**Who needs it and why**
- Shopping centres and airports want advertising that goes to the visitor, answers questions and leads the way.
- We sell through dealers, whose technicians install and repair it on site.

**Product**
- A mobile advertising robot with a face and two portrait touchscreens, one facing forward and one astern.

**Targets**
- Each picture at least 600 mm tall, lying between 0.5 and 1.5 m above the floor.
- Top speed 1 m/s. Stops within 400 mm when the red stop button is pressed, and before any wheel reaches a downward stair.
- Crosses 8 mm floor strips and lift sills.
- Roams 8 hours with both screens lit, at 130 W average.
- No more than 650 mm wide, 600 mm deep, 1.85 m high and 80 kg.
- Takes without damage: a 150 N palm on the stop button, a 100 N knee low on the front, a 50 N hand on the side or on raised trim.
- Stays standing when a 60 N hand pushes the head back from the front.
- A technician reaches the computers from the rear by undoing no more than 20 screws.

**Environment**
- Level indoor floors, 5 to 35 °C, dust, children.

**Must fit our dock**
- 25.6 V system, 7 A charging.
- Two contacts on the centre line at the rear, 122 and 148 mm above the floor; infrared beacon at 94 mm. The dock may press with 100 N.

**Cost and making**
- 600 a year.
- Build cost about 5,000 euro. Tooling for the whole product no more than 150,000 euro.
- We build service robots in small series. We have no press tools for metal and no paint shop for plastics.

## Design

The hard part of this brief is a tall, top-heavy body on a small base, so I start with what tips it. I carry 65 kg, or 638 N. My estimate puts the centre of mass 532 mm up and 14 mm behind the axle. The 60 N hand acts 1.61 m up, which makes 97 N m. The battery must therefore lie low, and the rearmost wheel must stand as far aft as the skin allows.

**Standing and rolling**

Two driven wheels on a middle axle let the robot turn on the spot. Bolted rigidly among castors, a driven wheel would hang free over a 2 mm dip. One sprung carriage for both would steady the tower better sideways, but a strip under one tyre would disturb the other. I give each wheel its own trailing arm, pivoted 120 mm ahead of the axle, with 12.5 mm of travel up and 8 mm down.

The springs stay light, because weight on the castors steadies the tower. Each spring is 2.5 mm wire with ten coils of 22.5 mm mean diameter, so 3.4 N/mm; squeezed by 18 mm it gives 61 N. At the wheel that is 61 × 170/120 = 86 N, and with about 33 N of arm and wheel each tyre carries 120 N. Four swivel castors and two fixed omni wheels take the rest. One omni wheel stands at the tail, 212 mm behind the axle, where a castor would need room to swing. The other stands at the nose, 189 mm ahead of the axle: a castor there could swing inward, and then about 55 N on the head from behind would topple the robot.

Pushed back, the robot leans until the arms reach their droop stops, about 2.2°. Then it holds (0.198 − 0.532 × sin 2.2°) × 638 / 1.61 = 70 N at best. A base of the full 600 mm depth could put the tail wheel some 40 mm further aft and hold about 86 N. I drew 520 mm, which passes people more easily and still covers 60 N, but the margin is too thin near children: the tail wheel must move those 40 mm aft, and the skin and the dock contacts with it. Pushed from behind, the robot leans 2.5° and holds (0.203 − 0.532 × sin 2.5°) × 638 / 1.61 = 71 N at best.

The stop button sits level, on a 34 mm turret that is moulded with the shoulders and draws upward with them. Square to the sloping shoulder, a steady 120 N on it would topple the robot aft. On the turret a palm presses down between the tyres, at most 54 mm outside a castor. That tips with 150 × 0.054 = 8 N m, while the weight, less the lift of the tyres' springs, holds with 638 × 0.132 − 120 × 0.264 = 53 N m.

The arms also decide the grip. Their pivots lie 89 mm up, so each newton of forward drive adds 89/120 = 0.74 N to the tyre. At a friction of 0.6 each tyre can push 130 N, which takes 130 × 0.0825 = 10.7 N m. A 165 mm hub motor gives 5 N m rated and 13 N m peak without a gearbox, and comes complete with tyre and encoder. Its two 6003 bearings are rated in kilonewtons. At peak torque and full upward travel the tyre brings 158 N fore and aft and about 300 N upward, 339 N together, 54 mm outboard of the pivot's block. The 16 mm shaft then sees 339 N × 54 mm / 402 mm³ = 46 MPa. The shaft's thickness serves alignment: one bar through both sides keeps the wheels parallel.

A 50 mm castor needs 1.08 times its own load to climb 8 mm. The 260 N of push lifts 240 N, and the three front wheels together carry about 200 N. Braking works the other way: the tyres lose load and hold only about 50 N each. A stop at 1.4 m/s² needs 91 N and takes 1²/2.8 = 0.36 m, so I set that ramp and no steeper.

**Bones and skin**

A shell that carried the screens would save a frame, but 15 kg would hang on plastic whose seams must be free to grow. So a metal frame carries the screens. A 4 mm floor plate and a 3 mm shelf stand apart on four 20 mm aluminium posts. On the shelf stands a welded spine: two folded 2 mm uprights and four 25 mm square tubes. Beside the tallest opening in an upright, the 60 N hand bends a 28 mm strip with 15 N × 135 mm / 261 mm³ = 8 MPa, plus about 3 MPa direct. Tongues and slots locate the parts for welding. Laser cutting and folding need no press tools.

The front leans back 9°, which squares the screen to eyes 1.6 m up and some 3 m away. The rear face is nearly upright.

The tooling limit decides the skin. A mould for a side cover over 0.9 m tall would take a large share of 150,000 euro, and there are nine large covers. I vacuum-form them in 3 mm ABS, coloured through because we can't paint, and rout the edges and openings. Only the deep or finely shaped ones are moulded: shoulders with neck, head, chin, camera bezels and lamp lens. Forming asks for open shapes that draw one way, so I split the skin into covers that do. Bosses can't be formed, so sawn ABS blocks are cemented inside. A 922 mm side cover grows 922 × 85e-6 × 15 = 1.2 mm from 20 to 35 °C; its seams are 1.5 mm at the waist and 1 mm at the shoulder, and its three screws sit in sliding nuts.

**Energy, heat and cables**

Eight hours at 130 W is 1,040 Wh. A 25 Ah pack holds 640 Wh and lasts under five hours. A 50 Ah lithium iron phosphate pack holds 1,280 Wh, so a day uses 81%, and 7 A restores that in about six hours. The 10 kg pack lies low, between the front posts and a steel bar, and slides out astern.

Two 80 mm fans draw air in under the battery and out at the rear hood. Even 30 m³/h, a quarter of their free flow, removes 100 W at a 10 K rise. Power climbs the left upright, video and most data the right, held by eight ties. Each motor lead has a slack loop, and the leads of the fascia, the skirt, the upper side covers and both rear covers end in plugs, with enough length for the cover to stand off while it is unplugged.

**Seeing the edge**

A lidar looks out of a slot under the tower. Four range finders on the shelf look 25° down, the front pair through notches in the slot's roof and in the lower side covers. That pair meets the floor 683 mm ahead of the axle, 494 mm beyond the nose wheel. Stopping takes 360 mm, which leaves about 130 ms to react. At 30° the floor would be met (266/tan 25° − 266/tan 30°) × cos 20° = 103 mm nearer, which would leave only about 30 ms.

**Building and reaching it**

Castors, pivots, arms and wheels go onto the floor plate first, then posts, battery, charging bracket and skirt. The loaded shelf is lowered on and the spine is bolted to it. The front screen and fascia follow, then neck, head and side covers. The upper tray, rear screen, computer tray, rear panel and rear cover close it from astern. Reaching the computers undoes only the end of that order. The upper tray also needs the rear screen off.

**Check against the brief**

- Pictures: met; 698 mm tall, from 725 to 1,415 mm in front and 591 to 1,289 mm behind.
- Speed: met, 1 m/s at 116 rpm; the motor's 200 W at 5 N m mean about 380 rpm.
- Stop in 400 mm: not shown. The ramp's 360 mm leave 40 ms to react, and it needs 91 N of the 100 N that the tyres hold at an assumed friction of 0.6. Grip is to be tested on dusty floors; below about 0.53 the tyres slide and need stiffer springs, with the palm and push sums redone.
- Stair edge: to be tested; about 130 ms are left to react at 1 m/s.
- 8 mm sills: to be tested forward, at 0.3 m/s or less. Missed in reverse; it must turn round, and clear of any strip or sill, as the 12 mm rollers of the omni wheels can't climb 8 mm sideways. This stays open: the buyer must say whether forward alone will do, or all castors and omni wheels must grow and the tyres carry more load, as backward they push with only about 100 N.
- Eight hours at 130 W: met, with 81% of a new pack; once aged below that it must be replaced.
- Size: met as drawn, 590 × 520 × 1,650 mm. With the tail moved and the switching edge on, the depth may reach 520 + 40 + 2 × 20 = 600 mm, the very limit, and must be checked.
- Mass: met at 65 kg; a tally with cables may come out some kilograms higher, still under 80.
- Palm: 150 N doesn't topple it, with 8 N m against 53 N m; its strength is to be tested.
- Knee, side, trim and dock loads: to be tested.
- 60 N on the head from the front: to be tested; I expect about 65 N.
- Computers: met, 14 screws, front untouched.
- Dock: heights met, contacts at 122 and 148 mm, receiver at 94 mm. Staying docked isn't shown: the tyres hold about 2 × 50 = 100 N that way, no more than the dock may press, and nothing locks them. It needs a brake and more load on the tyres, or a latch on the dock, which the buyer must be asked for.
- 5 to 35 °C and dust: to be tested; the seams allow for the growth, but the air inlet has no filter; one must be added at the floor plate's slots, and the air flow checked with it.
- Build cost and tooling: not costed; parts, assembly, forming tools and moulds must be priced before release. Formed covers, laser-cut steel and bought hub motors serve them.

Weak spots remain. From the side it bears only about 65 N at the shoulder, against the 50 N asked. There is no holding brake, so that a stopped robot can be pushed clear; on a ramp it creeps, so it must be kept to the brief's level floors. It has no bumper; a soft switching edge round the base, up to 20 mm thick, must trigger the stop, with the dock contacts proud of it and the sensors and dock receiver uncovered, and a safe speed near people has to be worked out.

The model that follows has neither the tail wheel further aft nor the switching edge yet, and both hold up its release.

design.py (build123d, millimetres) builds the pieces and their assembly, and ends with product, the parts list, where each made piece names the folder of its shop programs. Its other words: bodies: what moves as one, the first standing still; joins: how the copies of a body hold; joints: a tree, each at 0 in the pose drawn; stops: copies that meet at the end of a range; rolls: how it runs on the floor; springs: their two ends; cables: drawn only; order: each copy with the way it comes from, and how far; show: about six seconds of the product at work; along: threaded on before the wire is fixed; yearly: how many are made in a year; spec: the ratings, loads, sizes and flows of such a product; drives: what moves each axis. Part 1 of 5:

FILE: design.py
"""A mobile advertising robot with two portrait screens. Front is -y; the origin lies on the floor between the drive wheels."""

from functools import cache
from math import atan2, cos, degrees, hypot, pi, radians, sin, sqrt, tan

from build123d import *


# ---- The skin ----
HEIGHT = 1650
WALL, SEAM = 3, 0.6  # the ABS covers, and the gap between two of them
WAIST_GAP, YOKE_GAP = 1.5, 1  # the long flanks grow into these two seams
SKIRT_Z, WAIST_Z = 25, 586  # the flanks' lower edge, and the seam between the upper and lower ones
LEAN, FRONT_Y = 9, -145  # the front face leans back; its place at the waist seam
KNEE_Z, KNEE_R, APRON = 497, 330, 29  # below the knee it sweeps out to the prow
REAR_LEAN, REAR_Y, REAR_Z, REAR_HALF = 0.7, 124, 540, 211
CHEEK_X, CHEEK_Z, CHEEK_TILT = 98, 149, 8.4  # one plane ends both cheeks of a flank
SIDE_TILT = 0.8  # how an upper flank lies on its forming tool
COVER_Y, COVER_Z, COVER_TILT = 116, 400, 4  # the seam of the rear base cover
BELT_Z, BELT_FALL = 440, 0.335  # the lower edge of the rear panel, at y = 0 and for each mm aft
SLOT_LOW, DECK_TOP, SLOT_TOP = 155, 207, 247  # the lidar slot: the deck's rim and top, the roof
DECK_R, DECK_TOP_R, SKIRT_R, SKIRT_HALF, DECK_END = 257, 217, 222, 136, 45
WEDGE_ANGLE, WEDGE_DRAFT = 52, 12  # the lidar's blind sector, which holds the posts and risers; the slot leaves it about 256 of its 270 degrees
LIDAR_Y, LIDAR_W = -185, 62

# Ribs of the base: heights at front, side and rear; half width; front and rear y; y of the widest line; fullness of the front.
HIP_BANDS = [
    [(-30, -30, -30, 235, -213, 241, 0, 2), (164, 164, 164, 267, -264, 252, 0, 2)],
    [(240, 221, 215, 277, -211, 254, 0, 1.9), (294, 296, 326, 289, -240, 256, -8, 1.9)],
    [(294, 296, 326, 289, -240, 256, -8, 1.9), (335, 345, 350, 277, -256, 250, -20, 2), (390, 400, 385, 266, -247, 244, -32, 2.05),
     (460, 462, 440, 257, -242, 246, -35, 2.15), (530, 530, 515, 252, -256, 256, -35, 2.35), (600, 600, 600, 251, -239, 266, -35, 2.4)],
]
# Ribs of an upper flank: height; x at the front face, in the middle and at the rear edge; y of the rear edge.
FLANK_ROWS = [(570, 230, 249, 250, -2), (760, 235, 248, 251, 15), (1150, 235, 246, 250, 50), (1200, 235, 246, 252, 53), (1264, 238, 253, 264, 62),
              (1333, 247, 266, 281, 86), (1398, 259, 280, 295, 122), (1468, 273, 295, 310, 154), (1530, 285, 308, 323, 165)]
# Ribs of the rear panel: heights at side and rear; x and y near the flank's edge; x and y of a second point.
BACK_ROWS = [(300, 300, 266, 0, 0, 228), (390, 335, 261, 0, 0, 237), (438, 356, 253, 0, 0, 244), (475, 390, 249, 0, 0, 258), (505, 440, 247, 0, 100, 234), (545, 515, 246, 0, 185, 162), (600, 600, 245, 0, 211, 124),
             (900, 900, 245, 28, 211, 120), (1150, 1150, 245, 50, 211, 117), (1200, 1200, 247, 53, 211, 116), (1264, 1264, 259, 62, 211, 115), (1333, 1333, 276, 86, 211, 116),
             (1365, 1365, 283, 103, 211, 124), (1398, 1398, 290, 122, 211, 139), (1462, 1462, 291, 152, 211, 169), (1500, 1500, 288, 149, 211, 180), (1560, 1560, 283, 136, 211, 175)]
REAR_HEM, HEM_STEP, REAR_LAP = 349, (190, 374), -26  # the panel's hidden edges
HEM_SIDE = [(218.5, 402), (238, 416), (252, 440)]  # they pass over the lower flanks' belt, so that the panel draws aft between them: x, z
REAR_RELIEFS, RELIEF_X, RELIEF_R = [(10, 790, 920), (27, 920, 1010), (36, 1010, 1060)], 237, 25  # where its laps would run out thin they are cut back: y, from z, to z
BACK_AXIS = -40  # the ribs are ellipses about this y
CREASE_R = 9
PEAK, NAPE_Z, CREST = (177, 1484), 1350, (137, 1544)  # the rear face bends out at the nape, peaks, and runs in to the shoulders
FOOT_TOP, FOOT_TIP, FOOT_CROWN = 535, (256, 386), 22  # the rear panel's flared foot
HOOD_KNEE, HOOD_FOOT, HOOD_HALF, HOOD_SUNK = (151, 1378), (115, 1326), (185, 130), 6
# Sections of the shoulders: y; half width at SHOULDER_Z; top; saddle floor; x of the saddle's brim.
SHOULDER_Z, SHOULDER_DRAFT, SHOULDER_R, SADDLE_X = 1471, 5.4, 20, 104
SHOULDER_ROWS = [(-13, 224, 1465, 1463, 111), (83, 283, 1537, 1497, 156), (185, 299, 1550, 1495, 162)]
YOKE_SEAM = [(-30, 1428), (80, 1511), (190, 1492)]
YOKE_WALL = 3.4  # measured level and upright
FASCIA_HALF, FASCIA_TOP, FASCIA_R = 222, 1463, 22
SHIELD = [(222, 586), (222, 558), (219, 530), (210, 500), (191, 466), (163, 426), (131, 391), (97, 358), (79, 345), (66, 338)]  # the fascia's lower edge: x, z
RIB_PITCH, RIB_W, RIB_DEEP, RIB_TOP, RIB_COUNT = 11, 2, 1, 596, 19
FIELD = [(74, 360), (28, 575)]  # the flutes end on a groove round the smooth field of lamp and badge: x, z
GRILLE_X, GRILLE_Z, GRILLE_SLOTS = 82.5, (446, 501), 14
LAMP, BADGE = ((23, 566), (40, 490), 10), ((48, 453), (67, 375), 12)  # half width and height at top and foot, corner radius
STRIP_ENDS, STRIP_W = ((-4, 1149), (-42, 794)), 14
NECK_HALF, NECK_Y, NECK_TOP, NECK_DRAFT = 95, (23, 99), 1520, 4
EYE_Z, EYE_SIZE = 1502, (86, 27)  # the neck camera's window
HEAD_FRONT, HEAD_REAR, HEAD_DEEP, HEAD_TILT, HEAD_WALL = (108, 1611), (139, 127), 121, 8, 2.5
FACE_SIZE, FACE_T = (210, 84), 2
BUTTON_X, BUTTON_Y = 186, 38
STOP_SEAT = (34, 14)  # the stop button's level turret: its width, and its height over the sloping shoulder
FLAG_Y, FLAG_X, FLAG_TOP, FLAG_T = 114, (182, 286), 1604, 4
CHIN_BOSS = (73, -222, 283)  # width, front and top of the bulge over the lidar
BEZEL_TURN, BEZEL_SIZE, BEZEL_MOUTH = 30, (114, 48), (70, 22)
BEZEL_PROUD, BEZEL_DEEP, THIN_WALL = 2, 11, 2.5
BADGE_T, LENS_PROUD, EYE_RIM = 2, 0.5, 4
GLASS, GLASS_GAP, PICTURE, SCREEN_V = (406, 746), 1.5, (368, 698), (490, 400)  # the screens' middles lie so far up the front and the rear face
SHOULDER_SCREWS_AT, WAIST_SCREW_AT = [(12, 1434), (125, 1485)], (-108, 622)  # y, z
COVER_SCREWS_AT = [(107, 94), (118, 226), (127, 354)]
STOP_D, WAKE_D, BUTTON_TRAVEL = 22, 33, 3
CONTACT_Z, CONTACT_TIP, CONTACT_BAR = (122, 148), 258, (50, 20, 6)
VENT_W, VENT_PITCH = 4, 10

# ---- The chassis ----
SHEET, BEND_R = 2, 2  # all folded metal
FLOOR_Z, FLOOR_T, FLOOR_R, FLOOR_NOSE = 70, 4, 238, 142  # over this half width its nose is set back, and backs the skirt
SHELF_Z, SHELF_T, SHELF_R, SHELF_HALF, SHELF_FRONT = SLOT_TOP + WALL, 3, 232, 216, -142
FLOOR_TOP, SHELF_TOP = FLOOR_Z + FLOOR_T, SHELF_Z + SHELF_T
POST_D, POST_TAP, POSTS_AT = 20, 23, [(45, -97), (188, 120)]
SHELF_WINDOWS = [((104, -6), (80, 52)), ((28, -18), (40, 96)), ((120, 114), (48, 52))]  # middle and size; they save weight, and the last lets the air through
# x, y, and the way that each trails; their sweep clears the hem
CASTORS_AT = [(150, -114, -90), (-150, -114, -90), (150, 121, -90), (-150, 121, -90)]
CASTOR_D, CASTOR_W, CASTOR_PLATE, CASTOR_PITCH, CASTOR_TRAIL, CASTOR_HUB, CASTOR_RACE = 50, 20, 60, 48, 18, 25, (40, 8)
# Tail and nose run on the same omni wheel, which has no trail to swing in under the robot: plate, its holes, hub width; rollers in a row, their diameter and length.
TAIL_Y, NOSE_Y, TAIL_PLATE, TAIL_PITCH, TAIL_HUB, TAIL_ROLLERS = 212, -189, (60, 40), (48, 28), 30, (4, 12, 21)
# The pack slides in from astern on two runners, under two straps that only guide it; a steel bar presses it against the front posts through a foam pad.
BATTERY, BATTERY_PLAY, HANDLE = (210, 260, 120), 0.5, (110, 30, 10, 62)  # the handle: width, reach, thickness, height on the pack
BATTERY_Y = POSTS_AT[0][1] + POST_D / 2 + BATTERY[1] / 2
RUNNER, RUNNER_X, RUNNER_PITCH, RUNNER_SEAT = (20, 270, 5), 80, 200, 4.7  # the screws' heads lie under the sliding face
STRAP_W, STRAPS_Y, STRAP_FOOT = 20, (-55, 162), 20
PAD, PAD_T, PAD_SQUEEZED, STOP_BAR, STOP_BAR_PITCH = (64, 14), 6, 4.2, (138, 12, 20), 124
GROMMET_D, GROMMETS_AT, DECK_SCREWS_AT = 20, [(100, 62), (118, 165)], [(120, -45), (206, 30)]
BLOCK_W, FOOT_HEEL = 16, 7
SKIRT_FEET, FLANK_FEET, COVER_FEET = (15, 21, 16), (12.5, 17, 44), (4, 17, 156)  # feet of the covers: slope, hole from the skin, degrees from the front
# A steel frame backs the top of the skirt, and its wings hold the cheeks: its top, its play behind the skirt, degrees to its tips; x, y and foot of its legs.
FRAME_Z, FRAME_PLAY, FRAME_TIP, FRAME_X, FRAME_Y, FRAME_FOOT = 140, 0.4, 46, 100, (-196, -134), 20
FRAME_FEET = (7, 40)  # degrees from the front to the upper feet of skirt and cheek
PEG, PEG_SLOT = (5, 6, 8, 9, 4), 5.6  # a shoulder screw under a foot slides into an open slot: shoulder, its length, thread length, head, its height
LAP_R, LAP_T, LAP_REACH, TIE_SIZE = 235, 12, (35, 10), (12, 72, 6)
# Forks on an upper flank grip the spine's front flange: how far up the face; width, and root and tip from the skin; the skin's slope.
CLIP_V, CLIP_FORK, CLIP_LEAN, CLIP_T, CLIP_SLOT = (200, 410, 620), (14, 14, 24), 12.5, 12, 2.6
# The cliff sensors stand on the shelf and look ahead or astern, down and outward: they see the floor 490 beyond the nose and tail wheels, and outside the tyres.
CLIFF, CLIFF_PITCH, CLIFF_PLUG, CLIFF_DIP, CLIFF_TURN, CLIFFS_AT = (36, 20, 13), 26, (9, 5, 8), 25, 20, [(90, -140), (115, 200)]
CLIFF_SEAT, CLIFF_FOOT, CLIFF_FIX, CLIFF_WINDOW = 15, 17, (11, -10), (22, 34, 47)  # the bracket; the notch in the rim of the slot's roof: width, length, how far ahead
# Covers that come off are clamped by U-nuts, which slide in slots to take up the weldment's scatter and the growth of the ABS.
U_NUT_T, U_NUT_W, U_NUT_LEG, U_NUT_THROAT, U_NUT_BARREL, FLOAT_SLOT = 0.6, 12, 7, 11, (6.5, 3.2), (6, 10)

# ---- The drive and its suspension ----
WHEEL_D, WHEEL_W, TRACK, RIM_D = 165, 45, 410, 135
SHAFT_D, SHAFT_FLATS, HUB_BEARING = 16, 14, (17, 35, 10)  # 6003
BUMP, DROOP, LEAD_IN = 6, 4, 0.5  # degrees of an arm: its wheel rises 12.5 and drops 8.3
CARRIER_X, CARRIER_T, CARRIER_TAIL, EYE_D = 164, 24, 10, 15
PIVOT_Y, PIVOT_D, PIVOT_BOSS, PIVOT_PLAY, PIVOT_BLOCK = -120, 16, 26, 0.25, (35, 64, 30)
BUSH, BUSH_FLANGE, BUSH_PLAY, PIVOT_WASHER = (18, 12), (24, 1), 0.06, (24, 2)  # the bush is pressed into H7, and runs dry on h9
CLAMP, CLAMP_PITCH = (20, 48, 12), 32
SPRING_Y, SPRING_D, SPRING_WIRE, SPRING_COILS, SPRING_FITTED, SPRING_FREE = 50, 25, 2.5, 10, 75, 93  # 7 N/mm at the wheel; with the arm's and wheel's weight 120 N on each tyre
STEM_D, NOSE_D, GUIDE_HEAD, BUFFER_D, BUFFER_T = 10, 18, (28, 6), 19, 6

# ---- The spine and what it carries ----
SPINE_X, SPINE_DEPTH, SPINE_FRONT, SPINE_TOP, FLANGE_X = 178, 20, -122, 1456, (224, 202)  # its flanges lie SPINE_DEPTH behind both faces
SOLE_T, SOLE_X, SOLE_Y = 4, (156, 200), (-128, 134)
SPINE_Z = SHELF_TOP + SOLE_T
TUBE_W, TUBE_WALL, TUBES_AT = 25, 2, [(POSTS_AT[0][1], SPINE_Z + 12.5), (78, 320), (-8, 880), (6, 1240)]
WEB_WINDOWS = [(395, 520), (590, 720), (785, 845), (920, 1190)]
# The weldment locates itself: tongues stand in slots, and the tubes pass through the webs.
TONGUE, TONGUE_SLOT, WELD_PLAY, SOLE_TONGUES, CROWN_TONGUES, TUBE_PROUD = 20, 3, 0.2, (-50, 70), (48,), 2
BRACE_Z, BRACE_ROOT, BRACE_BAR, APRON_FIX = 382, (-120, -74), 36, [(80, 375), (192, 512)]  # the fascia's apron rests on a brace and two tabs: x and z of its blocks
CROWN_Y, CROWN_WINDOW, TAB_W = (2, 138), (160, 38), 20
YOKE_SLOT = (7, 4.5)  # the neck centres the yoke; across the crown its two screws have room for the moulding's scatter and growth
FASCIA_FIX_X, FASCIA_FIX_V, FASCIA_SLOT, REAR_FIX_V, HOOD_FIX = 215, (20, 300, 580, 850), (8, 5), -5, (142, 1441)  # in its slots the fascia can be set and can grow
SCREEN_PITCH, SCREEN_HOUSING, SCREEN_BOX = (384, 768), (412, 742), (240, 160, 22)
BATTEN_L, BATTEN_T, BATTEN_PLAY = 360, 12, 0.4  # two battens stiffen the fascia above and below its window, and bear on the screen's flange between its screws
# Both trays are screwed from astern to two rails, and draw out between the risers; the computers' tray passes under the rear screen.
TRAY_Y, TRAY_HALF, TRAY_Z, COMPUTER_TRAY_Z, TRAY_LEDGE = -40, 141, (566, 780), (345, 545), 96
RAIL_Z, RAIL_LIP, RAIL_FINGER, RAIL_PITCH, TRAY_FIX_X, TRAY_FIX_Z = (345, 770), 28, 18, 190, 133, (355, 537, 578, 760)
FAN, FAN_PITCH, FAN_BORE, FAN_HUB, FAN_X = (80, 25), 71.5, 76.4, 35, 50
# Bought units: size, pitch of the four tapped holes in the base, number of plugs, place on the tray or under the shelf.
UNITS = {
    "Navigation computer": ((125, 150, 52), (100, 100), 8, (78, 454)),  # VESA 100
    "Interface computer": ((154, 110, 28), (75, 75), 12, (-64, 474)),  # VESA 75
    "USB hub": ((110, 45, 22), (90, 28), 8, (-5, 608)),
    "Amplifier": ((100, 70, 26), (80, 52), 6, (-13, 712)),
    "Ethernet splitter": ((66, 45, 22), (48, 28), 4, (-96, 608)),
    "Ultrasonic board": ((100, 44, 16), (80, 28), 8, (90, 699)),
    "Light controller": ((76, 44, 16), (56, 28), 5, (91, 608)),
    "Converter": ((74, 74, 32), (56, 56), 2, (-103, 712)),
    "Motor driver": ((150, 97, 31), (130, 70), 6, (0, 97)),
    "Inertial unit": ((44, 36, 14), (30, 22), 1, (0, 182)),
}
PLUG, PLUG_PITCH = (11, 14, 7), 12.5
CAMERA_PLUG, PLUG_WINDOW = 10, (14, 8)  # a camera's plug stands so far out of its back, through a window or notch
SOCKET, SOCKET_HOLE, SOCKET_NOSE, SOCKET_GRIP = (22, 12, 9), 6.5, (6, 9, 9), 12  # the in-line connectors of the covers; the plug's nose and grip
BOARD, BOARD_CORNER, BOARD_Y, BOARD_PITCH, STANDOFF_L = (170, 130, 1.6), 3, 145, (80, 59), 12
# The board's plugs, from its middle.
BOARD_PLUGS = {"battery": (62, 46), "drive": (70, -13), "contacts": (-72, 47), "socket": (-72, 33), "switch": (-72, 18), "stop": (-70, -10), "converter": (68, -39), "amplifier": (68, -51),
               "12 V": (46, -53), "navigation": (32, -53), "interface": (21, -53), "front screen": (10, -53), "rear screen": (-8, -53), "lights": (-19, -53),
               "left fan": (-30, -53), "right fan": (-41, -53), "lidar": (-52, -53), "hub": (68, -27), "splitter": (-72, -45)}
RISER_X, RISER_Y, LANE, CROWN_HOLE_X = 172, 28, 6, 143
CABLE_TIE, CABLE_TIE_LOOP, CABLE_TIES_Z = (4.8, 1.3), (35, 38), (364, 575, 760, 1280)
PORT_Y, PORT_HALF, PORT_ROW, PORT_PITCH, BEACON_Z = 233, 50, 190, 30, 94
PORT_Z, PORT_CHEEK, PORT_FOOT, PORT_LUG, PORT_PLAY = (82, 246), 28, (26, 20), 46, 0.5  # a channel, which stands on two feet and bears on a lug of the shelf
INSULATOR, STUD, LUG = (92, 54, 5), (5.5, 10, 6), (6, 11, 0.8)  # the stud: across flats, length, thread; the lug: ring, reach, thickness
SONAR_D, SONAR_AT, TWIN_X, TWIN_Z = 19, (80, 190), (54, 80), 120  # x and z at the rear; in the skirt they stand in pairs
LIDAR_BASE, LIDAR_HEAD, LIDAR_PITCH, PROW_HALF, CHIN_FIX = 30, 50, (44, 28), 65, (52, -212, 293)
CAMERA, CAMERA_EARS = (76, 24, 22), 86
SLIM_CAMERA, SLIM_PITCH, SLIM_DROP, LENS_AT, LENS_TILT = (76, 18, 14), 90, 4, (29.2, 1503), 20  # the neck camera looks down, and sees the floor from 1.4 m ahead
SPEAKER, EAR_PITCH, SPEAKERS_AT = (76, 56, 22), 96, ((118, 473), (65, 1416))
NECK_POST_Y, NECK_POST_HALF, NECK_FIX, NECK_FOOT, YOKE_FIX = 49, 75, (110, 20, 75), (62, 32), (214, 26)
DISPLAY, DISPLAY_Z, DISPLAY_PICTURE, DISPLAY_PITCH = (204, 68, 10), 1562.5, (191, 60), (140, 34)
WEBCAM, WEBCAM_AT, WEBCAM_PITCH, MICROPHONES = (60, 9, 10), (42, 1602), 48, (120, 9, 4)
THROAT_D, MICROPHONE_D = 24, 2
HEAD_FRAME_HALF, HEAD_FRAME_TOP, HEAD_FIX = (85, 45), (1608, 1590), (30, 1578)
CLEAR = {3: 3.4, 4: 4.5, 5: 5.5, 6: 6.6, 8: 9}  # clearance holes
CLINCH = {3: (4.2, 6.3, 1.5), 4: (5.4, 7.9, 2), 6: (8.7, 11, 4)}  # self-clinching nuts: hole, body, height
INSERT_D, INSERT_L, SUNK_HEAD, SUNK_CLEAR = 5, 8, 8.96, 5  # the head of ISO 10642 M4, and its hole in a cover


def leaning(origin, degrees_back, out):
    """The plane of a face that looks along y (out is 1 or -1) and leans back; its own y runs up the face."""
    return Plane(origin, (-out, 0, 0), (0, out * cos(radians(degrees_back)), sin(radians(degrees_back))))


FRONT = leaning((0, FRONT_Y, WAIST_Z), LEAN, -1)
REAR = leaning((0, REAR_Y, REAR_Z), REAR_LEAN, 1)
CHEEK = Plane((CHEEK_X, 0, CHEEK_Z), (0, 1, 0), (cos(radians(CHEEK_TILT)), 0, sin(radians(CHEEK_TILT))))
COVER = leaning((0, COVER_Y, COVER_Z), -COVER_TILT, 1)
ASTERN = leaning((0, 0, 0), 0, 1)
HEAD_BACK = leaning((0, HEAD_DEEP, HEIGHT), -HEAD_TILT, 1)
HOOD = leaning((0, *HOOD_KNEE), -degrees(atan2(PEAK[0] - HOOD_SUNK - HOOD_KNEE[0], PEAK[1] - HOOD_KNEE[1])), 1)
SIDES = (1, -1)
UP, DOWN = Vector(0, 0, 1), Vector(0, 0, -1)
ON, UNDER = (Align.CENTER, Align.CENTER, Align.MIN), (Align.CENTER, Align.CENTER, Align.MAX)


# ---- Sketching and lofting ----
def outline(corners, plane=Plane.XY):
    """A face through corners (u, v) or (u, v, radius); a list among them is a spline."""
    ends = [(Vector(*c[0]), Vector(*c[-1])) if isinstance(c, list) else (Vector(*c[:2]),) * 2 for c in corners]
    runs = []
    for i, c in enumerate(corners):
        if isinstance(c, list):
            runs.append((*ends[i], Edge.make_spline([Vector(*p) for p in c])))
        elif len(c) > 2 and c[2]:
            p = ends[i][0]
            a, b = (ends[i - 1][1] - p).normalized(), (ends[(i + 1) % len(ends)][0] - p).normalized()
            half = radians(a.get_angle(b)) / 2
            start, end = p + a * (c[2] / tan(half)), p + b * (c[2] / tan(half))
            runs.append((start, end, Edge.make_three_point_arc(start, p + (a + b).normalized() * (c[2] / sin(half) - c[2]), end)))
        else:
            runs.append((*ends[i], None))
    edges = []
    for (_, end, edge), (start, _, _) in zip(runs, runs[1:] + runs[:1]):
        edges += [edge] * bool(edge) + ([Edge.make_line(end, start)] if (end - start).length > 1e-4 else [])
    face = Face(Wire(edges))
    return plane * (face if face.normal_at().Z > 0 else -face)


def both(half):
    """Corners with their mirror images about u = 0."""
    flip = lambda c: [flip(p) for p in c[::-1]] if isinstance(c, list) else (-c[0], *c[1:])
    return half + [flip(c) for c in half[::-1]]


def oblong(width, height, radius, plane=Plane.XY):
    return outline(both([(width / 2, -height / 2, radius), (width / 2, height / 2, radius)]), plane)


def seen(plane, point):
    """Where a point lies on a plane, seen square to it."""
    return tuple(plane.to_local_coords(Vector(point)))[:2]


def prism(face, low=-700, high=700):
    return Solid.extrude(face.translate(face.normal_at() * low), face.normal_at() * (high - low))


def ruled(*faces):
    return Solid.make_loft([f.outer_wire() for f in faces], ruled=True)


def between(rows, at):
    """The row at a value of its first size, on curves that pass through the rows and never overshoot them."""
    rows = sorted(rows)
    rates = [[(v - u) / (b[0] - a[0]) for u, v in zip(a, b)] for a, b in zip(rows, rows[1:])]
    slopes = [rates[0], *([2 * p * q / (p + q) if p * q > 0 else 0 for p, q in zip(a, b)] for a, b in zip(rates, rates[1:])), rates[-1]]
    k = max(0, min(len(rows) - 2, sum(r[0] <= at for r in rows) - 1))
    h = rows[k + 1][0] - rows[k][0]
    t = (at - rows[k][0]) / h
    return [(1 + 2 * t) * (1 - t) ** 2 * a + t * (1 - t) ** 2 * h * p + t * t * (3 - 2 * t) * b + t * t * (t - 1) * h * q
            for a, b, p, q in zip(rows[k], rows[k + 1], slopes[k], slopes[k + 1])]


def steps(low, high, count):
    return [low + (high - low) * k / (count - 1) for k in range(count)]


def inset(ribs, wall):
    """Ribs that run anticlockwise, one above the other, moved level to lie a wall further in."""
    near = lambda items, k: items[min(k + 1, len(items) - 1)] - items[max(k - 1, 0)]
    normal = lambda i, j: near(ribs[i], j).cross(near([rib[j] for rib in ribs], i)).normalized()
    return [[p - Vector(n.X, n.Y, 0) * (wall / (1 - n.Z**2)) for j, p in enumerate(rib) for n in [normal(i, j)]] for i, rib in enumerate(ribs)]


def lofted(bands, behind=lambda rib: []):
    """A solid that is smooth within each band of ribs and creased between them; behind gives the corners that close a rib."""
    def wire(rib):
        back = [rib[-1], *behind(rib), rib[0]]
        return Wire([Edge.make_spline(rib, parameters=list(range(len(rib)))), *map(Edge.make_line, back, back[1:])])
    faces = [f for band in bands for f in Shell.make_loft([wire(rib) for rib in band]).faces()]
    return Solid(Shell([*faces, Face(wire(bands[0][0])), Face(wire(bands[-1][-1]))])).fix()


def spot(solid, point, way):
    """The plane that touches a solid where it is met coming in against way; its z looks out, its x is level."""
    way = Vector(way).normalized()
    at, normal = max(solid.find_intersection_points(Axis(point, way)), key=lambda hit: hit[0].dot(way))
    normal = normal if normal.dot(way) > 0 else -normal
    return Plane(at, UP.cross(normal), normal)


# ---- The bodies that the covers are cut from; wall gives the room inside ----
def front_y(z):
    """The front face at a height."""
    upper, lower = radians(LEAN), radians(APRON)
    knee, leg = FRONT_Y + (KNEE_Z - WAIST_Z) * tan(upper), KNEE_R * tan((lower - upper) / 2)
    if z >= KNEE_Z + leg * cos(upper) or z <= KNEE_Z - leg * cos(lower):
        return knee + (z - KNEE_Z) * tan(upper if z > KNEE_Z else lower)
    y0, z0 = knee + leg * sin(upper) - KNEE_R * cos(upper), KNEE_Z + leg * cos(upper) + KNEE_R * sin(upper)
    return y0 + sqrt(KNEE_R**2 - (z - z0) ** 2)


def on_front(z, x=0):
    """The plane that touches the front face at a height."""
    return leaning((x, front_y(z), z), degrees(atan2(front_y(z + 0.5) - front_y(z - 0.5), 1)), -1)


def front_uv(x, z):
    return seen(FRONT, (x, front_y(z), z))


@cache
def front(wall=0):
    """All that lies behind the front face."""
    knee = FRONT_Y + (KNEE_Z - WAIST_Z) * tan(radians(LEAN))
    mean = radians(LEAN + APRON) / 2
    y, z, _ = Vector(knee, KNEE_Z) + Vector(cos(mean), -sin(mean)) * (wall / cos(radians(APRON - LEAN) / 2))
    return prism(outline([(y - 250 * tan(radians(APRON)), z - 250), (400, z - 250), (400, z + 1100), (y + 1100 * tan(radians(LEAN)), z + 1100), (y, z, KNEE_R + wall)], Plane.YZ), -400, 400)


def hip_rib(z_front, z_side, z_rear, half, nose, tail, widest, full):
    points = []
    for turn in map(radians, steps(-84, 264, 41)):
        c, s = cos(turn), sin(turn)
        n = full if s < 0 else 2
        r = (abs(c) ** n + abs(s) ** n) ** (-1 / n)
        points.append(Vector(half * r * c, widest + r * s * (tail - widest if s > 0 else widest - nose), z_side + s * (z_rear - z_front) / 2 + s * s * ((z_rear + z_front) / 2 - z_side)))
    return points


@cache
def hips(wall=0, blunt=0):
    """The round base, from the skirt's hem to the waist; blunt draws its crease in."""
    *straight, flare = HIP_BANDS
    flare = [between([(r[1], *r) for r in flare], z)[1:] for z in steps(flare[0][1], flare[-1][1], 11)]
    skirt, cone, flare = [inset([hip_rib(*row) for row in band], wall) for band in (*straight, flare)]
    crease = [(a + b) / 2 - Vector(a.X, a.Y).normalized() * blunt for a, b in zip(cone[-1], flare[0])]
    return lofted([skirt, [skirt[-1], cone[0]], [cone[0], crease], [crease, *flare[1:]]])


def shoulder_half(row, z):
    return row[1] + (SHOULDER_Z - z) * tan(radians(SHOULDER_DRAFT))


@cache
def shoulders(wall=0):
    """The shoulders with the saddle between them."""
    def section(row):
        y, _, top, floor, brim = row
        return outline(both([(shoulder_half(row, 1400) - wall, 1400), (shoulder_half(row, top) - wall, top - wall, SHOULDER_R - wall),
                             (brim + wall / 3, top - wall, 16 - wall), (SADDLE_X + wall / 3, floor - wall, 12 + wall)]), Plane.XZ.offset(-y))
    first, second = SHOULDER_ROWS[:2]
    ahead = (-30, first[1] - (first[0] + 30) * (second[1] - first[1]) / (second[0] - first[0]), first[2] - (first[0] + 30) * shoulder_slope(), 0, first[4])
    return ruled(*map(section, [(*ahead[:3], ahead[2] - 2, ahead[4]), *SHOULDER_ROWS]))


def shoulder_slope():
    first, second = SHOULDER_ROWS[:2]
    return (second[2] - first[2]) / (second[0] - first[0])


def facets():
    """The two planes of a shoulder's side, front and rear."""
    corner = lambda row, z: Vector(shoulder_half(row, z), row[0], z)
    return [Plane(corner(a, 1400), UP.cross(n), n) for a, b in zip(SHOULDER_ROWS, SHOULDER_ROWS[1:])
            for n in [(corner(b, 1400) - corner(a, 1400)).cross(corner(a, 1500) - corner(a, 1400))]]


@cache
def flank(wall=0):
    """The side of the tower, which flares to the shoulder."""
    def rib(z, ahead, middle, aft, edge):
        y = FRONT_Y + (z - WAIST_Z) * tan(radians(LEAN))
        return [Vector(middle + t * (aft - ahead) / 2 + t * t * ((aft + ahead) / 2 - middle), y + (edge - y) * (t + 1) / 2, z) for t in steps(-1.4, 1.4, 8)]
    solid = lofted([inset([rib(*between(FLANK_ROWS, z)) for z in steps(FLANK_ROWS[0][0], FLANK_ROWS[-1][0], 29)], wall)],
                   lambda r: [Vector(150, r[-1].Y + 10, r[0].Z), Vector(150, r[0].Y - 10, r[0].Z)])
    for plane in facets():
        solid = solid.split(plane.offset(-wall), Keep.BOTTOM)
    return solid


def rear_y(z):
    return REAR_Y - (z - REAR_Z) * tan(radians(REAR_LEAN))


def shifted(corners, wall):
    """An open chain of corners, moved a wall to its left."""
    points = [Vector(*c[:2]) for c in corners]
    lefts = [UP.cross(b - a).normalized() for a, b in zip(points, points[1:])]
    moves = [lefts[0], *((a + b) / (1 + a.dot(b)) for a, b in zip(lefts, lefts[1:])), lefts[-1]]
    return [(p.X + m.X * wall, p.Y + m.Y * wall, *c[2:]) for p, m, c in zip(points, moves, corners)]


@cache
def back(wall=0):
    """The rear of the tower: round sides, a flat face, a hood above it and a flared foot below."""
    def rib(z_side, z_rear, x, y, x2, y2):
        u, v = (y - BACK_AXIS) ** 2, (y2 - BACK_AXIS) ** 2
        a, b = (sqrt((x * x * v - x2 * x2 * u) / d) for d in (v - u, x * x - x2 * x2))
        first = atan2((y - BACK_AXIS) / b, x / a) - 26 / hypot(a * (y - BACK_AXIS) / b, b * x / a)
        return [Vector(a * cos(t), BACK_AXIS + b * sin(t), z_side + (z_rear - z_side) * (BACK_AXIS + b * sin(t)) / FOOT_TIP[0]) for t in steps(first, pi - first, 25)]
    sides = lofted([inset([rib(*between(BACK_ROWS, z)) for z in steps(BACK_ROWS[0][0], BACK_ROWS[-1][0], 49)], wall)],
                   lambda r: [Vector(p.X * (1 + 0.05 * (p.Y + 70) / abs(p.X)), -70, p.Z + (r[12].Z - p.Z) * (-70 - p.Y) / (r[12].Y - p.Y)) for p in (r[-1], r[0])])
    beyond = lambda a, b, t: (a[0] + (b[0] - a[0]) * t, a[1] + (b[1] - a[1]) * t)
    profile = shifted([(rear_y(280), 280), (rear_y(NAPE_Z), NAPE_Z, 60 + wall), (*PEAK, 16 - wall), beyond(PEAK, CREST, 1.45)], wall)
    tower = prism(outline([*profile, (-100, profile[-1][1]), (-100, 280)], Plane.YZ), -400, 400)
    slope = leaning((0, *FOOT_TIP), degrees(atan2(FOOT_TIP[0] - REAR_Y, FOOT_TOP - FOOT_TIP[1])), 1)
    crown = REAR_HALF**2 / (2 * FOOT_CROWN)
    foot = Solid.make_cylinder(crown - wall, 480, Plane(slope.from_local_coords((0, -160, -crown)), z_dir=slope.y_dir))
    tower = tower.fuse(foot & Solid.make_box(800, 500, 300, Plane((-400, -100, 280))))
    tower = tower.fillet(50 + wall, [e for e in tower.edges() if e.geom_type == GeomType.ELLIPSE and abs(e.center().Y - REAR_Y) < 8 and e.bounding_box().size.Y < 8])
    body = sides & tower
    on = lambda solid, e: solid.shell().distance_to(e @ 0.4) < 0.01
    body = body.fillet(CREASE_R - wall, [e for e in body.edges() if 310 < (e @ 0.4).Z < 1555 and (e @ 0.4).Y > 100 and on(sides, e) and on(tower, e)])
    face = shifted([beyond(HOOD_KNEE, HOOD_FOOT, 1.4), HOOD_KNEE, beyond(HOOD_KNEE, (PEAK[0] - HOOD_SUNK, PEAK[1]), 1.04)], wall)
    hood = prism(outline([*face, (80, face[-1][1]), (80, face[0][1])], Plane.YZ), -300, 300)
    for side in SIDES:
        hood = hood.split(hood_side(side).offset(-wall), Keep.BOTTOM)
    hood = hood.fillet(CREASE_R - wall, [e for e in hood.edges() if e.bounding_box().size.Z > 1 and e.bounding_box().min.Y > 81 or 1370 < e.center().Z < 1385 and e.center().Y > 140])
    return body.fuse(hood)


def hood_side(side):
    top, knee = Vector(side * HOOD_HALF[0], *PEAK), Vector(side * HOOD_HALF[1], *HOOD_KNEE)
    normal = (top - knee).cross(Vector(side, -1.1, 0)) * side
    return Plane(knee, UP.cross(normal), normal)


@cache
def deck(wall=0):
    """The sloped deck under the lidar slot, with the wedge that rises behind the lidar."""
    slope = atan2(DECK_TOP - SLOT_LOW, DECK_R - DECK_TOP_R)
    radius = lambda z: DECK_R - (z - SLOT_LOW) / tan(slope) - wall / sin(slope)
    cone = Solid.make_cone(radius(140), radius(DECK_TOP - wall), DECK_TOP - wall - 140, Plane.XY.offset(140))
    def plan(z):
        in_by = (z - SLOT_LOW) * tan(radians(WEDGE_DRAFT)) + wall / cos(radians(WEDGE_DRAFT))
        apex = LIDAR_Y + in_by / sin(radians(WEDGE_ANGLE))
        reach = (100 - apex) * tan(radians(WEDGE_ANGLE))
        return outline([(0, apex, 110 - in_by), (reach, 100), (-reach, 100)], Plane.XY.offset(z))
    wedge = ruled(plan(141), plan(SLOT_TOP - wall))
    brim = [e for e in wedge.edges().group_by(Axis.Z)[-1] if e.center().Y < 99]
    return cone.fuse(wedge.fillet(8 - wall, brim))


def skirt_r(z):
    return SKIRT_R + (DECK_R - SKIRT_R) * (z - SKIRT_Z) / (SLOT_LOW - SKIRT_Z)


@cache
def skirt(wall=0):
    level = wall * hypot(1, skirt_r(1) - skirt_r(0))
    return Solid.make_cone(skirt_r(0) - level, skirt_r(180) - level, 180)


@cache
def neck(wall=0):
    grow = (NECK_TOP - 1440) * tan(radians(NECK_DRAFT))
    plan = lambda z, by: oblong(2 * (NECK_HALF + by), NECK_Y[1] - NECK_Y[0] + 2 * by, 14 + by, Plane((0, sum(NECK_Y) / 2, z)))
    return ruled(plan(1440, grow - wall), plan(NECK_TOP - wall, wall * tan(radians(NECK_DRAFT)) - wall))


@cache
def head(wall=0):
    """The wedge-shaped head, running on past its back."""
    def section(y):
        t = y / HEAD_DEEP
        top, half_top, half_foot = (a + (b - a) * t for a, b in ((HEAD_FRONT[1], HEIGHT), (HEAD_FRONT[0], HEAD_REAR[0]), (HEAD_FRONT[0], HEAD_REAR[1])))
        return outline(both([(half_foot - wall, NECK_TOP + wall, 11 + 19 * t - wall), (half_top - wall, top - wall, 11 + 4 * t - wall)]), Plane.XZ.offset(-y))
    faces = ruled(section(wall + FACE_T * bool(wall)), section(HEAD_DEEP + 10 + wall)).faces()
    return Solid(Shell([Face(f.outer_wire()) if f.is_planar else f for f in faces])).fix()


@cache
def chin(wall=0):
    """The dark middle of the hips, with its bulge over the lidar."""
    low, high = HIP_BANDS[1]
    slope = (low[4] - high[4]) / (high[0] - low[0])
    radius, level = 290, wall * hypot(1, slope)
    cone = Solid.make_cone(radius - level - 20 * slope, radius - level + 110 * slope, 130, Plane((0, low[4] + radius, low[0] - 20), (0, 1, 0)))
    width, nose, top = CHIN_BOSS
    plan = lambda y, by: oblong(width + 2 * by, 2 * (top - 225 + by), 6 + by, Plane.XZ.offset(-y).shift_origin((0, y, 225)))
    return cone.fuse(ruled(plan(nose + wall, -wall), plan(nose + 40, 2 - wall)))


# ---- The lines that the covers are trimmed to ----
def belt_z(y):
    return BELT_Z - BELT_FALL * y


def hip_point(y, z, wall=0):
    return spot(hips(wall), (0, y, z), (1, 0, 0)).origin


def cheek_x(z):
    return CHEEK_X - (z - CHEEK_Z) * tan(radians(CHEEK_TILT))


def cover_y(z):
    return COVER_Y + (z - COVER_Z) * tan(radians(COVER_TILT))


SLOT_UPPER = [(-200, 246), (-160, 242), (-110, 236), (-50, 230), (10, 227)]  # the lidar slot's edges on a flank: y, z
SLOT_LOWER = [(-15, 156), (-60, 156), (-120, 156), (-180, 156), (-228, 156)]
SLOT_END = [(33, 227, 8), (14, 157, 18)]
BELT_CORNER = (-13, 444, 34)


def lower_flank_line():
    """Round the lower flank, as it is seen along the way that it is drawn."""
    at = lambda y, z, *radius: (*seen(CHEEK, hip_point(y, z)), *radius)
    past = lambda z, y=-290: seen(CHEEK, (cheek_x(z), y, z))
    hem = [at(-170, SKIRT_Z + 3), *(at(y, SKIRT_Z) for y in (-130, -80, -25, 35, cover_y(SKIRT_Z) - SEAM))]
    seam = [at(cover_y(z) - SEAM, z) for z in (160, 230, 308, 350)]
    belt = [at(y, belt_z(y)) for y in (cover_y(COVER_Z) - SEAM, 85, 55, 25)]
    shield = [at(front_y(z), z) for z in (WAIST_Z, 555, 525, 495, 465, 430, 395, 365, 345)]
    nose = lambda z, inward: spot(hips(), (cheek_x(z) + inward, 0, z), (0, -1, 0)).origin
    round_off = lambda z, way: [seen(CHEEK, nose(z + way * dz, dx)) for dx, dz in ((14, 0.3), (5, 4), (0, 15), (-3, 30))]
    return outline([round_off(SKIRT_Z + 5, 1)[::-1] + hem, *seam, belt, at(*BELT_CORNER), *(at(y, WAIST_Z) for y in (between(FLANK_ROWS, WAIST_Z)[4], -40, -80, -115)), shield,
                    past(310, -262), past(SLOT_TOP, -262), [at(*p) for p in SLOT_UPPER], *(at(*p) for p in SLOT_END),
                    [at(*p) for p in SLOT_LOWER] + round_off(SLOT_LOWER[-1][1], -1), past(100)], CHEEK)


def seam_z(y):
    (y0, z0), (y1, z1) = YOKE_SEAM[:2] if y < YOKE_SEAM[1][0] else YOKE_SEAM[1:]
    return z0 + (z1 - z0) * (y - y0) / (y1 - y0)


FLANK_TOP = (149, 1499)  # where the flank's rear edge meets the yoke


def upper_flank_line():
    low, high = WAIST_Z + WAIST_GAP, YOKE_SEAM[0][1] + 15
    rear = [(between(FLANK_ROWS, z)[4], z) for z in (low, 760, 950, 1100, 1200, 1264, 1300, 1333, 1365, 1398, 1430, 1462)]
    return outline([(front_y(low), low), rear, (FLANK_TOP[0], seam_z(FLANK_TOP[0]) - YOKE_GAP), (YOKE_SEAM[1][0], YOKE_SEAM[1][1] - YOKE_GAP),
                    (front_y(high), seam_z(front_y(high)) - YOKE_GAP)], Plane.YZ)


def fascia_line(grow=0):
    top = front_uv(0, FASCIA_TOP)[1] + grow
    shield = [front_uv(x + grow, z) for x, z in SHIELD]
    prow = [front_uv(x, z) for x, z in ((SHIELD[-1][0] - 2 + grow, 336), (40, 330), (0, 328))]
    return outline([*both([shield[::-1], (FASCIA_HALF + grow, top, FASCIA_R + grow)]), [(-u, v) for u, v in prow[:-1]] + prow[::-1]], FRONT)


def trapezoid(size, grow=0, plane=FRONT):
    (top, z1), (foot, z0), radius = size
    v = lambda z: seen(plane, (0, front_y(z), z))[1]
    return outline(both([(foot + grow, v(z0) - grow, radius + grow), (top + grow, v(z1) + grow, radius + grow)]), plane)


def rib_lines():
    """The flutes of the fascia: x, and their heights at foot and top."""
    edge = SHIELD[1:]
    for k in range(RIB_COUNT):
        x = RIB_PITCH * (k + 0.5)
        middle = min(FIELD[1][1], between(FIELD, x)[1])
        yield x, max(middle, between(edge, max(x + 7, edge[-1][0]))[1] + 6), RIB_TOP


def field_lines():
    corners = [Vector(*front_uv(x, z)) for x, z in both(FIELD)]
    return list(zip(corners, corners[1:]))


def grille_lines():
    return [(GRILLE_X + k * RIB_PITCH / 2, *GRILLE_Z) for k in range(GRILLE_SLOTS)]


def front_slots(lines):
    return [prism(outline([(s * x + du, front_uv(0, z)[1], RIB_W / 2) for du, z in ((-RIB_W / 2, z0), (RIB_W / 2, z0), (RIB_W / 2, z1), (-RIB_W / 2, z1))], FRONT), -50, 150)
            for x, z0, z1 in lines for s in SIDES]


def rear_panel_line():
    """The opening between the flanks and under the yoke, seen from astern; the hem runs down inside the base."""
    def inner(solid, y, z):
        return min(spot(solid, (0, y - ahead, z), (1, 0, 0)).origin.X for ahead in (0, 7 if z > 1240 else 36)) - 1.5 * SEAM
    side = [HEM_SIDE[-1], *((inner(hips(WALL), -10, z), z) for z in (465, 520))]
    side += [(inner(flank(WALL), between(FLANK_ROWS, z)[4], z), z) for z in (600, 760, 950, 1100, 1160, 1200, 1232, 1264, 1300, 1333, 1365, 1395)]
    row, in_by = between(SHOULDER_ROWS[1:], CREST[0] - 4), YOKE_WALL + SEAM
    top, floor = row[2] - in_by, SHOULDER_ROWS[-1][3] - in_by
    edge = lambda z: shoulder_half(row, z) - in_by
    return outline(both([(HEM_STEP[0] - 45, REAR_HEM - 20), (*HEM_STEP, 20), (HEM_SIDE[0][0], HEM_STEP[1]), (*HEM_SIDE[0], 12), (*HEM_SIDE[1], 30), side, (edge(1425), 1425), (edge(top), top, SHOULDER_R - in_by),
                         (row[4] + 6, top, 12), (SADDLE_X + 2, floor, 16)]), ASTERN)

def rear_cover_line():
    at = lambda x, z: seen(COVER, spot(hips(), (x, 0, z), (0, 1, 0)).origin)
    belt = [seen(COVER, hip_point(y, belt_z(y))) for y in (COVER_Y - 8, 140, 170, 200, 225, 240)]
    hem = [at(x, SKIRT_Z) for x in (229, 200, 150, 80)]
    mirrored = lambda run, middle: run + [middle] + [(-u, v) for u, v in run[::-1]]
    wide = 300
    return outline([mirrored(belt, at(0, belt_z(247))), (wide, belt[0][1]), (wide, hem[0][1]), mirrored(hem, at(0, SKIRT_Z))[::-1], (-wide, hem[0][1]), (-wide, belt[0][1])], COVER)


def strip_plane(wall=0):
    """The middle of the light strip on the +x flank; its y runs up the strip."""
    top, foot = (spot(flank(wall), (0, *p), (1, 0, 0)) for p in STRIP_ENDS)
    along = (top.origin - foot.origin).normalized()
    across = along.cross(top.z_dir + foot.z_dir).normalized()
    return Plane((top.origin + foot.origin) / 2, across, across.cross(along))


STRIP_LENGTH = round(hypot(*(a - b for a, b in zip(*STRIP_ENDS)))) + STRIP_W


def strip_slot():
    (y1, z1), (y0, z0) = STRIP_ENDS
    return oblong(STRIP_W + 1.4, STRIP_LENGTH + 1, STRIP_W / 2 + 0.7, Plane((0, (y0 + y1) / 2, (z0 + z1) / 2), (0, z1 - z0, y0 - y1), (1, 0, 0)))


def bezel_plane(side):
    """Where a base camera looks out of the deck."""
    slope, turn = atan2(DECK_TOP - SLOT_LOW, DECK_R - DECK_TOP_R), radians(side * BEZEL_TURN)
    out = Vector(sin(turn), -cos(turn), 0)
    return Plane(out * ((DECK_R + DECK_TOP_R) / 2 - 1.5) + UP * ((SLOT_LOW + DECK_TOP) / 2 + 1.5 * tan(slope)), UP.cross(out), out * sin(slope) + UP * cos(slope))


def button_plane(side):
    first = SHOULDER_ROWS[0]
    return Plane((side * BUTTON_X, BUTTON_Y, first[2] + (BUTTON_Y - first[0]) * shoulder_slope()), (1, 0, 0), (0, -shoulder_slope(), 1))


FACE = Plane((0, 0, (NECK_TOP + HEAD_FRONT[1]) / 2), (1, 0, 0), (0, -1, 0))
EYE = leaning((0, NECK_Y[0] - (NECK_TOP - EYE_Z) * tan(radians(NECK_DRAFT)), EYE_Z), NECK_DRAFT, -1)


# ---- Places: z of each looks out of the work, the way that its screw comes from ----
def pairs(*points):
    return [(side * x, *rest) for x, *rest in points for side in SIDES]


def grid(pitch, centre=(0, 0)):
    return [(centre[0] + i * pitch[0] / 2, centre[1] + j * pitch[1] / 2) for j in SIDES for i in SIDES]


def above(points, z):
    return [Pos(x, y, z) for x, y in points]


def below(points, z):
    return [Location((x, y, z), (180, 0, 0)) for x, y in points]


def within(frames, places):
    return [frame * place for frame in frames for place in places]


def sunk(places, depth):
    return within(places, [Pos(0, 0, -depth)])


def behind(places, depth):
    return within(places, below([(0, 0)], -depth))


def flipped(plane):
    """The same plane on the other side of the robot."""
    other = lambda v: Vector(-v.X, v.Y, v.Z)
    return Plane(other(plane.origin), -other(plane.x_dir), other(plane.z_dir))


def sided(*planes):
    return [p.location for plane in planes for p in (plane, flipped(plane))]


def met(plane, point, way):
    """The plane, moved to where a line meets it."""
    point, way = Vector(point), Vector(way)
    return Plane(point + way * ((plane.origin - point).dot(plane.z_dir) / way.dot(plane.z_dir)), plane.x_dir, plane.z_dir)


def feet(room, _, hole, angle, z=FLOOR_TOP):
    """Where a cover stands on the floor plate, or reaches under the skirt frame; y of each looks outward."""
    wall = spot(room, (0, 0, z + BLOCK_W / 2), (sin(radians(angle)), -cos(radians(angle)), 0))
    return sided(Plane(wall.origin + DOWN * (BLOCK_W / 2) - wall.x_dir.cross(UP) * (hole + 0.3), -wall.x_dir, UP))


def facing(plane, x_dir):
    """A place on each side of the robot, with x mirrored too."""
    return [Plane(p.origin, Vector(side * x_dir.X, x_dir.Y, x_dir.Z), p.z_dir).location for side, p in zip(SIDES, (plane, flipped(plane)))]


def u_nuts(seat, sheet, sideways=False):
    """Where U-nuts grip a tab that is folded from a sheet; x looks to the edge that they are pushed over, its end or its side."""
    face = Plane(seat).offset(-U_NUT_T)
    along = face.z_dir.cross(sheet).normalized()
    return facing(face, along if sideways else face.z_dir.cross(along))


def clipped(point, out, mouth):
    """Where sockets are clipped to a sheet; x looks to the plug."""
    return facing(Plane(point, mouth, out), Vector(mouth))


def waist_tie():
    """A strip on the lower flank, through which the upper one's screw passes into the spine."""
    top = spot(flank(WALL), (0, *WAIST_SCREW_AT), (1, 0, 0))
    foot = spot(hips(WALL), (0, WAIST_SCREW_AT[0], WAIST_Z - 20), (1, 0, 0))
    along = (top.origin - foot.origin).normalized()
    across = along.cross(top.z_dir + foot.z_dir).normalized()
    return Plane(top.origin, across, across.cross(along)).offset(-0.35)


def flank_clip(v):
    """Where the plane of an upright's front flange meets the inside of the upper flank; x looks outward, y aft and z up the flange."""
    aft = FRONT.z_dir * (-CLIP_FORK[0] / 2)
    skin = spot(flank(WALL), FRONT.from_local_coords((0, v, -SPINE_DEPTH - SHEET / 2)) + aft, (1, 0, 0)).origin
    return Plane(skin - aft - Vector(aft.length * tan(radians(CLIP_LEAN)) + 0.2, 0, 0), (1, 0, 0), FRONT.y_dir)


CASTORS = [Location((x, y, FLOOR_Z), (0, 0, turn)) for x, y, turn in CASTORS_AT]
OMNIS = [Pos(0, y, FLOOR_Z) for y in (TAIL_Y, NOSE_Y)]
CASTOR_FIX = within(CASTORS, below(grid((CASTOR_PITCH,) * 2), -SHEET)) + within(OMNIS, below(grid(TAIL_PITCH), -SHEET))
PIVOT_Z, PIVOT_END = FLOOR_TOP + PIVOT_BLOCK[2] / 2, CARRIER_X + CARRIER_T / 2 + BUSH_FLANGE[1] + PIVOT_PLAY
PIVOT_BLOCK_X = CARRIER_X - CARRIER_T / 2 - BUSH_FLANGE[1] - PIVOT_BLOCK[0] / 2
# The inner screws of each front castor go on into a pivot block; the right block is the left one turned over.
PIVOT_BLOCKS = [Location((side * PIVOT_BLOCK_X, CASTORS_AT[1][1], PIVOT_Z), (0, 90 - 90 * side, 0)) for side in SIDES]
PIVOT_BLOCK_SCREWS = [screw for screw in CASTOR_FIX if screw.position.Y < 0 and abs(abs(screw.position.X) - PIVOT_BLOCK_X) < PIVOT_BLOCK[0] / 2]
CASTOR_SCREWS = [screw for screw in CASTOR_FIX if screw not in PIVOT_BLOCK_SCREWS]
PIVOT_AT = Location((-PIVOT_END, PIVOT_Y, PIVOT_Z), (0, 90, 0))
PIVOT_WASHERS = sided(Plane((PIVOT_END, PIVOT_Y, PIVOT_Z), (0, 1, 0), (1, 0, 0)))
PIVOT_SCREWS = sunk(PIVOT_WASHERS, -PIVOT_WASHER[1])
SET_SCREW = 16
SET_SCREWS = sided(leaning((PIVOT_BLOCK_X + PIVOT_BLOCK[0] / 4, PIVOT_Y - PIVOT_D / 2 - SET_SCREW, PIVOT_Z), 0, -1))
POSTS = above(pairs(*POSTS_AT), FLOOR_TOP)
POST_SCREWS = behind(POSTS, FLOOR_T)
SPINE_SCREWS = above(pairs(POSTS_AT[0]), SPINE_Z + TUBE_WALL) + above(pairs(POSTS_AT[1]), SPINE_Z)
WHEELS = sided(Plane((TRACK / 2, 0, WHEEL_D / 2), (0, 1, 0), (1, 0, 0)))
CARRIERS = [Plane((side * CARRIER_X, 0, WHEEL_D / 2), (0, 1, 0), (1, 0, 0)).location for side in SIDES]
CARRIER_BORE = within([Pos(PIVOT_Y, PIVOT_Z - WHEEL_D / 2)], above([(0, 0)], CARRIER_T / 2) + below([(0, 0)], -CARRIER_T / 2))
BUSHES = within(CARRIERS, CARRIER_BORE)
CLAMPS = below(pairs((CARRIER_X, 0)), (WHEEL_D - SHAFT_FLATS) / 2)
CLAMP_SCREWS = within(CLAMPS, above([(0, s * CLAMP_PITCH / 2) for s in SIDES], CLAMP[2]))
CARRIER_TOP, SPRING_RISE = PIVOT_Z + PIVOT_BOSS / 2, round((SPRING_Y - PIVOT_Y) * tan(radians(BUMP)))
GUIDES, SPRINGS = (above(pairs((CARRIER_X, SPRING_Y)), z) for z in (FLOOR_TOP, CARRIER_TOP))
GUIDE_SCREWS = behind(GUIDES, FLOOR_T)
BUFFERS = sunk(GUIDES, 0) + sunk(SPRINGS, -SPRING_RISE)
RUNNERS = above(pairs((RUNNER_X, BATTERY_Y + (RUNNER[1] - BATTERY[1]) / 2)), FLOOR_TOP)
RUNNER_HOLES = above([(0, s * RUNNER_PITCH / 2) for s in SIDES], RUNNER_SEAT)
RUNNER_SCREWS = within(RUNNERS, RUNNER_HOLES)
STRAPS = above([(0, y) for y in STRAPS_Y], FLOOR_TOP)
STRAP_HOLES = above(pairs((BATTERY[0] / 2 + STRAP_FOOT - 7, 0)), SHEET)
STRAP_SCREWS = within(STRAPS, STRAP_HOLES)
BATTERY_Z, BATTERY_END = FLOOR_TOP + RUNNER[2], BATTERY_Y + BATTERY[1] / 2 + PAD_SQUEEZED
PAD_AT = leaning((0, BATTERY_END - PAD_SQUEEZED, FLOOR_TOP + STOP_BAR[2] - PAD[1] / 2), 0, 1).location
STOP_BAR_AT, STOP_BAR_HOLES = Pos(0, BATTERY_END + STOP_BAR[1] / 2, FLOOR_TOP), above(pairs((STOP_BAR_PITCH / 2, 0)), STOP_BAR[2])
STOP_BAR_SCREWS = within([STOP_BAR_AT], STOP_BAR_HOLES)
SKIRT_BLOCKS, FLANK_BLOCKS, COVER_BLOCKS = feet(skirt(WALL), *SKIRT_FEET), feet(hips(WALL), *FLANK_FEET), feet(hips(WALL), *COVER_FEET)
SKIRT_SCREWS, FLANK_SCREWS, COVER_PEGS = behind(SKIRT_BLOCKS, FLOOR_T), behind(FLANK_BLOCKS, FLOOR_T), behind(COVER_BLOCKS, 0)
BROW_BLOCKS, CHEEK_BLOCKS = (feet(room, *foot[:2], angle, FRAME_Z - SHEET - BLOCK_W) for room, foot, angle in zip((skirt(WALL), hips(WALL)), (SKIRT_FEET, FLANK_FEET), FRAME_FEET))
BROW_SCREWS, CHEEK_PEGS = sunk(BROW_BLOCKS, -BLOCK_W - SHEET), sunk(CHEEK_BLOCKS, -BLOCK_W)
FRAME_SCREWS = above(pairs(*((FRAME_X - FRAME_FOOT / 2 - 1, y) for y in (FRAME_Y[0] + 7, FRAME_Y[1] - 7))), FLOOR_TOP + SHEET)

PORT = leaning((0, PORT_Y, 0), 0, 1)
PORT_SCREWS = above(pairs((PORT_HALF + PORT_FOOT[0] - 10, PORT_Y - PORT_CHEEK + PORT_FOOT[1] / 2)), FLOOR_TOP + SHEET)
INSULATOR_AT = PORT.location * Pos(0, sum(CONTACT_Z) / 2)
INSULATOR_SCREWS = within([INSULATOR_AT], above(pairs((INSULATOR[0] / 2 - 8, 0)), INSULATOR[2]))
CONTACTS = within([PORT.location], above([(0, z) for z in CONTACT_Z], INSULATOR[2]))
CONTACT_SCREWS = within(CONTACTS, below(pairs((CONTACT_BAR[0] / 2 - 10, 0)), -INSULATOR[2]))
# The charging current passes from each bar through a brass stud to its lug, and no plastic lies in that joint.
STUDS = behind(CONTACTS, 0)
LUGS = [stud * Location((0, 0, STUD[1]), (0, 0, 180)) for stud in STUDS]
LUG_WASHERS, LUG_SCREWS = sunk(LUGS, -LUG[2]), sunk(LUGS, -2 * LUG[2])
MAIN_SWITCH, CHARGE_SOCKET, USB_SOCKET = (PORT.location * Pos(k * PORT_PITCH, PORT_ROW) for k in (-1, 0, 1))
BEACON = PORT.location * Pos(0, BEACON_Z)
BEACON_SCREWS = within([BEACON], below(pairs((12, 0)), -SHEET))

GROMMETS = above(pairs(*GROMMETS_AT), SHELF_TOP)
DECK_SCREWS = below(pairs(*DECK_SCREWS_AT), SLOT_TOP - WALL)
STANDOFFS = above([(i * BOARD_PITCH[0], BOARD_Y + j * BOARD_PITCH[1]) for i in (-1, 0, 1) for j in (-1, 0, 1) if i or j], SHELF_Z)
BOARD_AT = Pos(0, BOARD_Y, SHELF_Z + STANDOFF_L)
BOARD_SCREWS = sunk(STANDOFFS, -STANDOFF_L - BOARD[2])
LIDAR = Location((0, LIDAR_Y, SLOT_TOP + LIDAR_BASE), (180, 0, 0))
LIDAR_SCREWS = within([LIDAR], below(grid(LIDAR_PITCH), -SHEET))
PROW_SCREWS = above(pairs((PROW_HALF - 20, SHELF_FRONT + 12)), SHELF_TOP + SHEET)
CHIN_SCREWS = sided(leaning((CHIN_FIX[0], CHIN_FIX[1] + SHEET, CHIN_FIX[2]), 0, 1))
BEZELS = [bezel_plane(side).location for side in SIDES]
BASE_CAMERAS = sunk(BEZELS, BEZEL_DEEP)
CAMERA_SCREWS = within(BASE_CAMERAS, below(pairs((CAMERA_EARS / 2, 0)), -SHEET))
REAR_SONARS = sided(spot(hips(), (SONAR_AT[0], 0, SONAR_AT[1]), (0, 1, 0)))
FRONT_SONARS = sided(*(spot(skirt(), (x, 0, TWIN_Z), (0, -1, 0)) for x in TWIN_X))
CLIFF_BRACKETS = [Location((side * x, y, SHELF_TOP), (0, 0, -side * (CLIFF_TURN if y > 0 else 180 - CLIFF_TURN))) for x, y in CLIFFS_AT for side in SIDES]
CLIFF_FACE = leaning((0, 0, 0), -CLIFF_DIP, 1).location * Pos(0, CLIFF_SEAT)
CLIFF_HOLES, CLIFF_FOOT_HOLES = within([CLIFF_FACE], below(pairs((CLIFF_PITCH / 2, 0)), -SHEET)), above(pairs(CLIFF_FIX), SHEET)
CLIFF_SENSORS, CLIFF_SCREWS, CLIFF_FOOT_SCREWS = (within(CLIFF_BRACKETS, places) for places in ([CLIFF_FACE], CLIFF_HOLES, CLIFF_FOOT_HOLES))
CLIFF_EYES = sided(spot(hips(), CLIFF_SENSORS[2].position, Plane(CLIFF_SENSORS[2]).z_dir))  # the rear pair looks out of the rear cover
CLIFF_NOTCHES = sided(spot(hips(), CLIFF_SENSORS[0].position, Plane(CLIFF_SENSORS[0]).z_dir))  # the front pair looks out under the lower flanks

TUBES = [Pos(0, y, z) for y, z in TUBES_AT]
SCREENS = [face.location * Pos(0, v) for face, v in zip((FRONT, REAR), SCREEN_V)]
FRONT_SCREEN_SCREWS, REAR_SCREEN_SCREWS = (within([screen], above(grid(SCREEN_PITCH), SHEET - SPINE_DEPTH)) for screen in SCREENS)
CABLE_TIES = [Location((side * (SPINE_X + SHEET), RISER_Y + 2.5 * LANE, z), (0, 0, 90 - 90 * side)) for z in CABLE_TIES_Z for side in SIDES]
TRAY = leaning((0, TRAY_Y + SHEET, 0), 0, 1)
RAILS = [Location((side * SPINE_X, TRAY_Y, sum(RAIL_Z) / 2), (0, 90 - 90 * side, 0)) for side in SIDES]
RAIL_HOLES = [Location((SHEET, RAIL_LIP - 10, k * RAIL_PITCH), (0, 90, 0)) for k in (-1, 0, 1)]
RAIL_SCREWS = within(RAILS, RAIL_HOLES)
COMPUTER_TRAY_SCREWS, TRAY_SCREWS = (within([TRAY.location], above(pairs(*((TRAY_FIX_X, z) for z in heights)), 0)) for heights in (TRAY_FIX_Z[:2], TRAY_FIX_Z[2:]))
UNDER_SHELF = {"Motor driver": 0, "Inertial unit": 90}
UNIT_AT = {name: Location((*at, SHELF_Z), (0, 180, UNDER_SHELF[name])) if name in UNDER_SHELF else TRAY.location * Pos(*at) for name, (*_, at) in UNITS.items()}
COMPUTERS = [name for name in UNITS if "computer" in name]
ON_TRAY = [name for name in UNITS if name not in (*COMPUTERS, *UNDER_SHELF)]
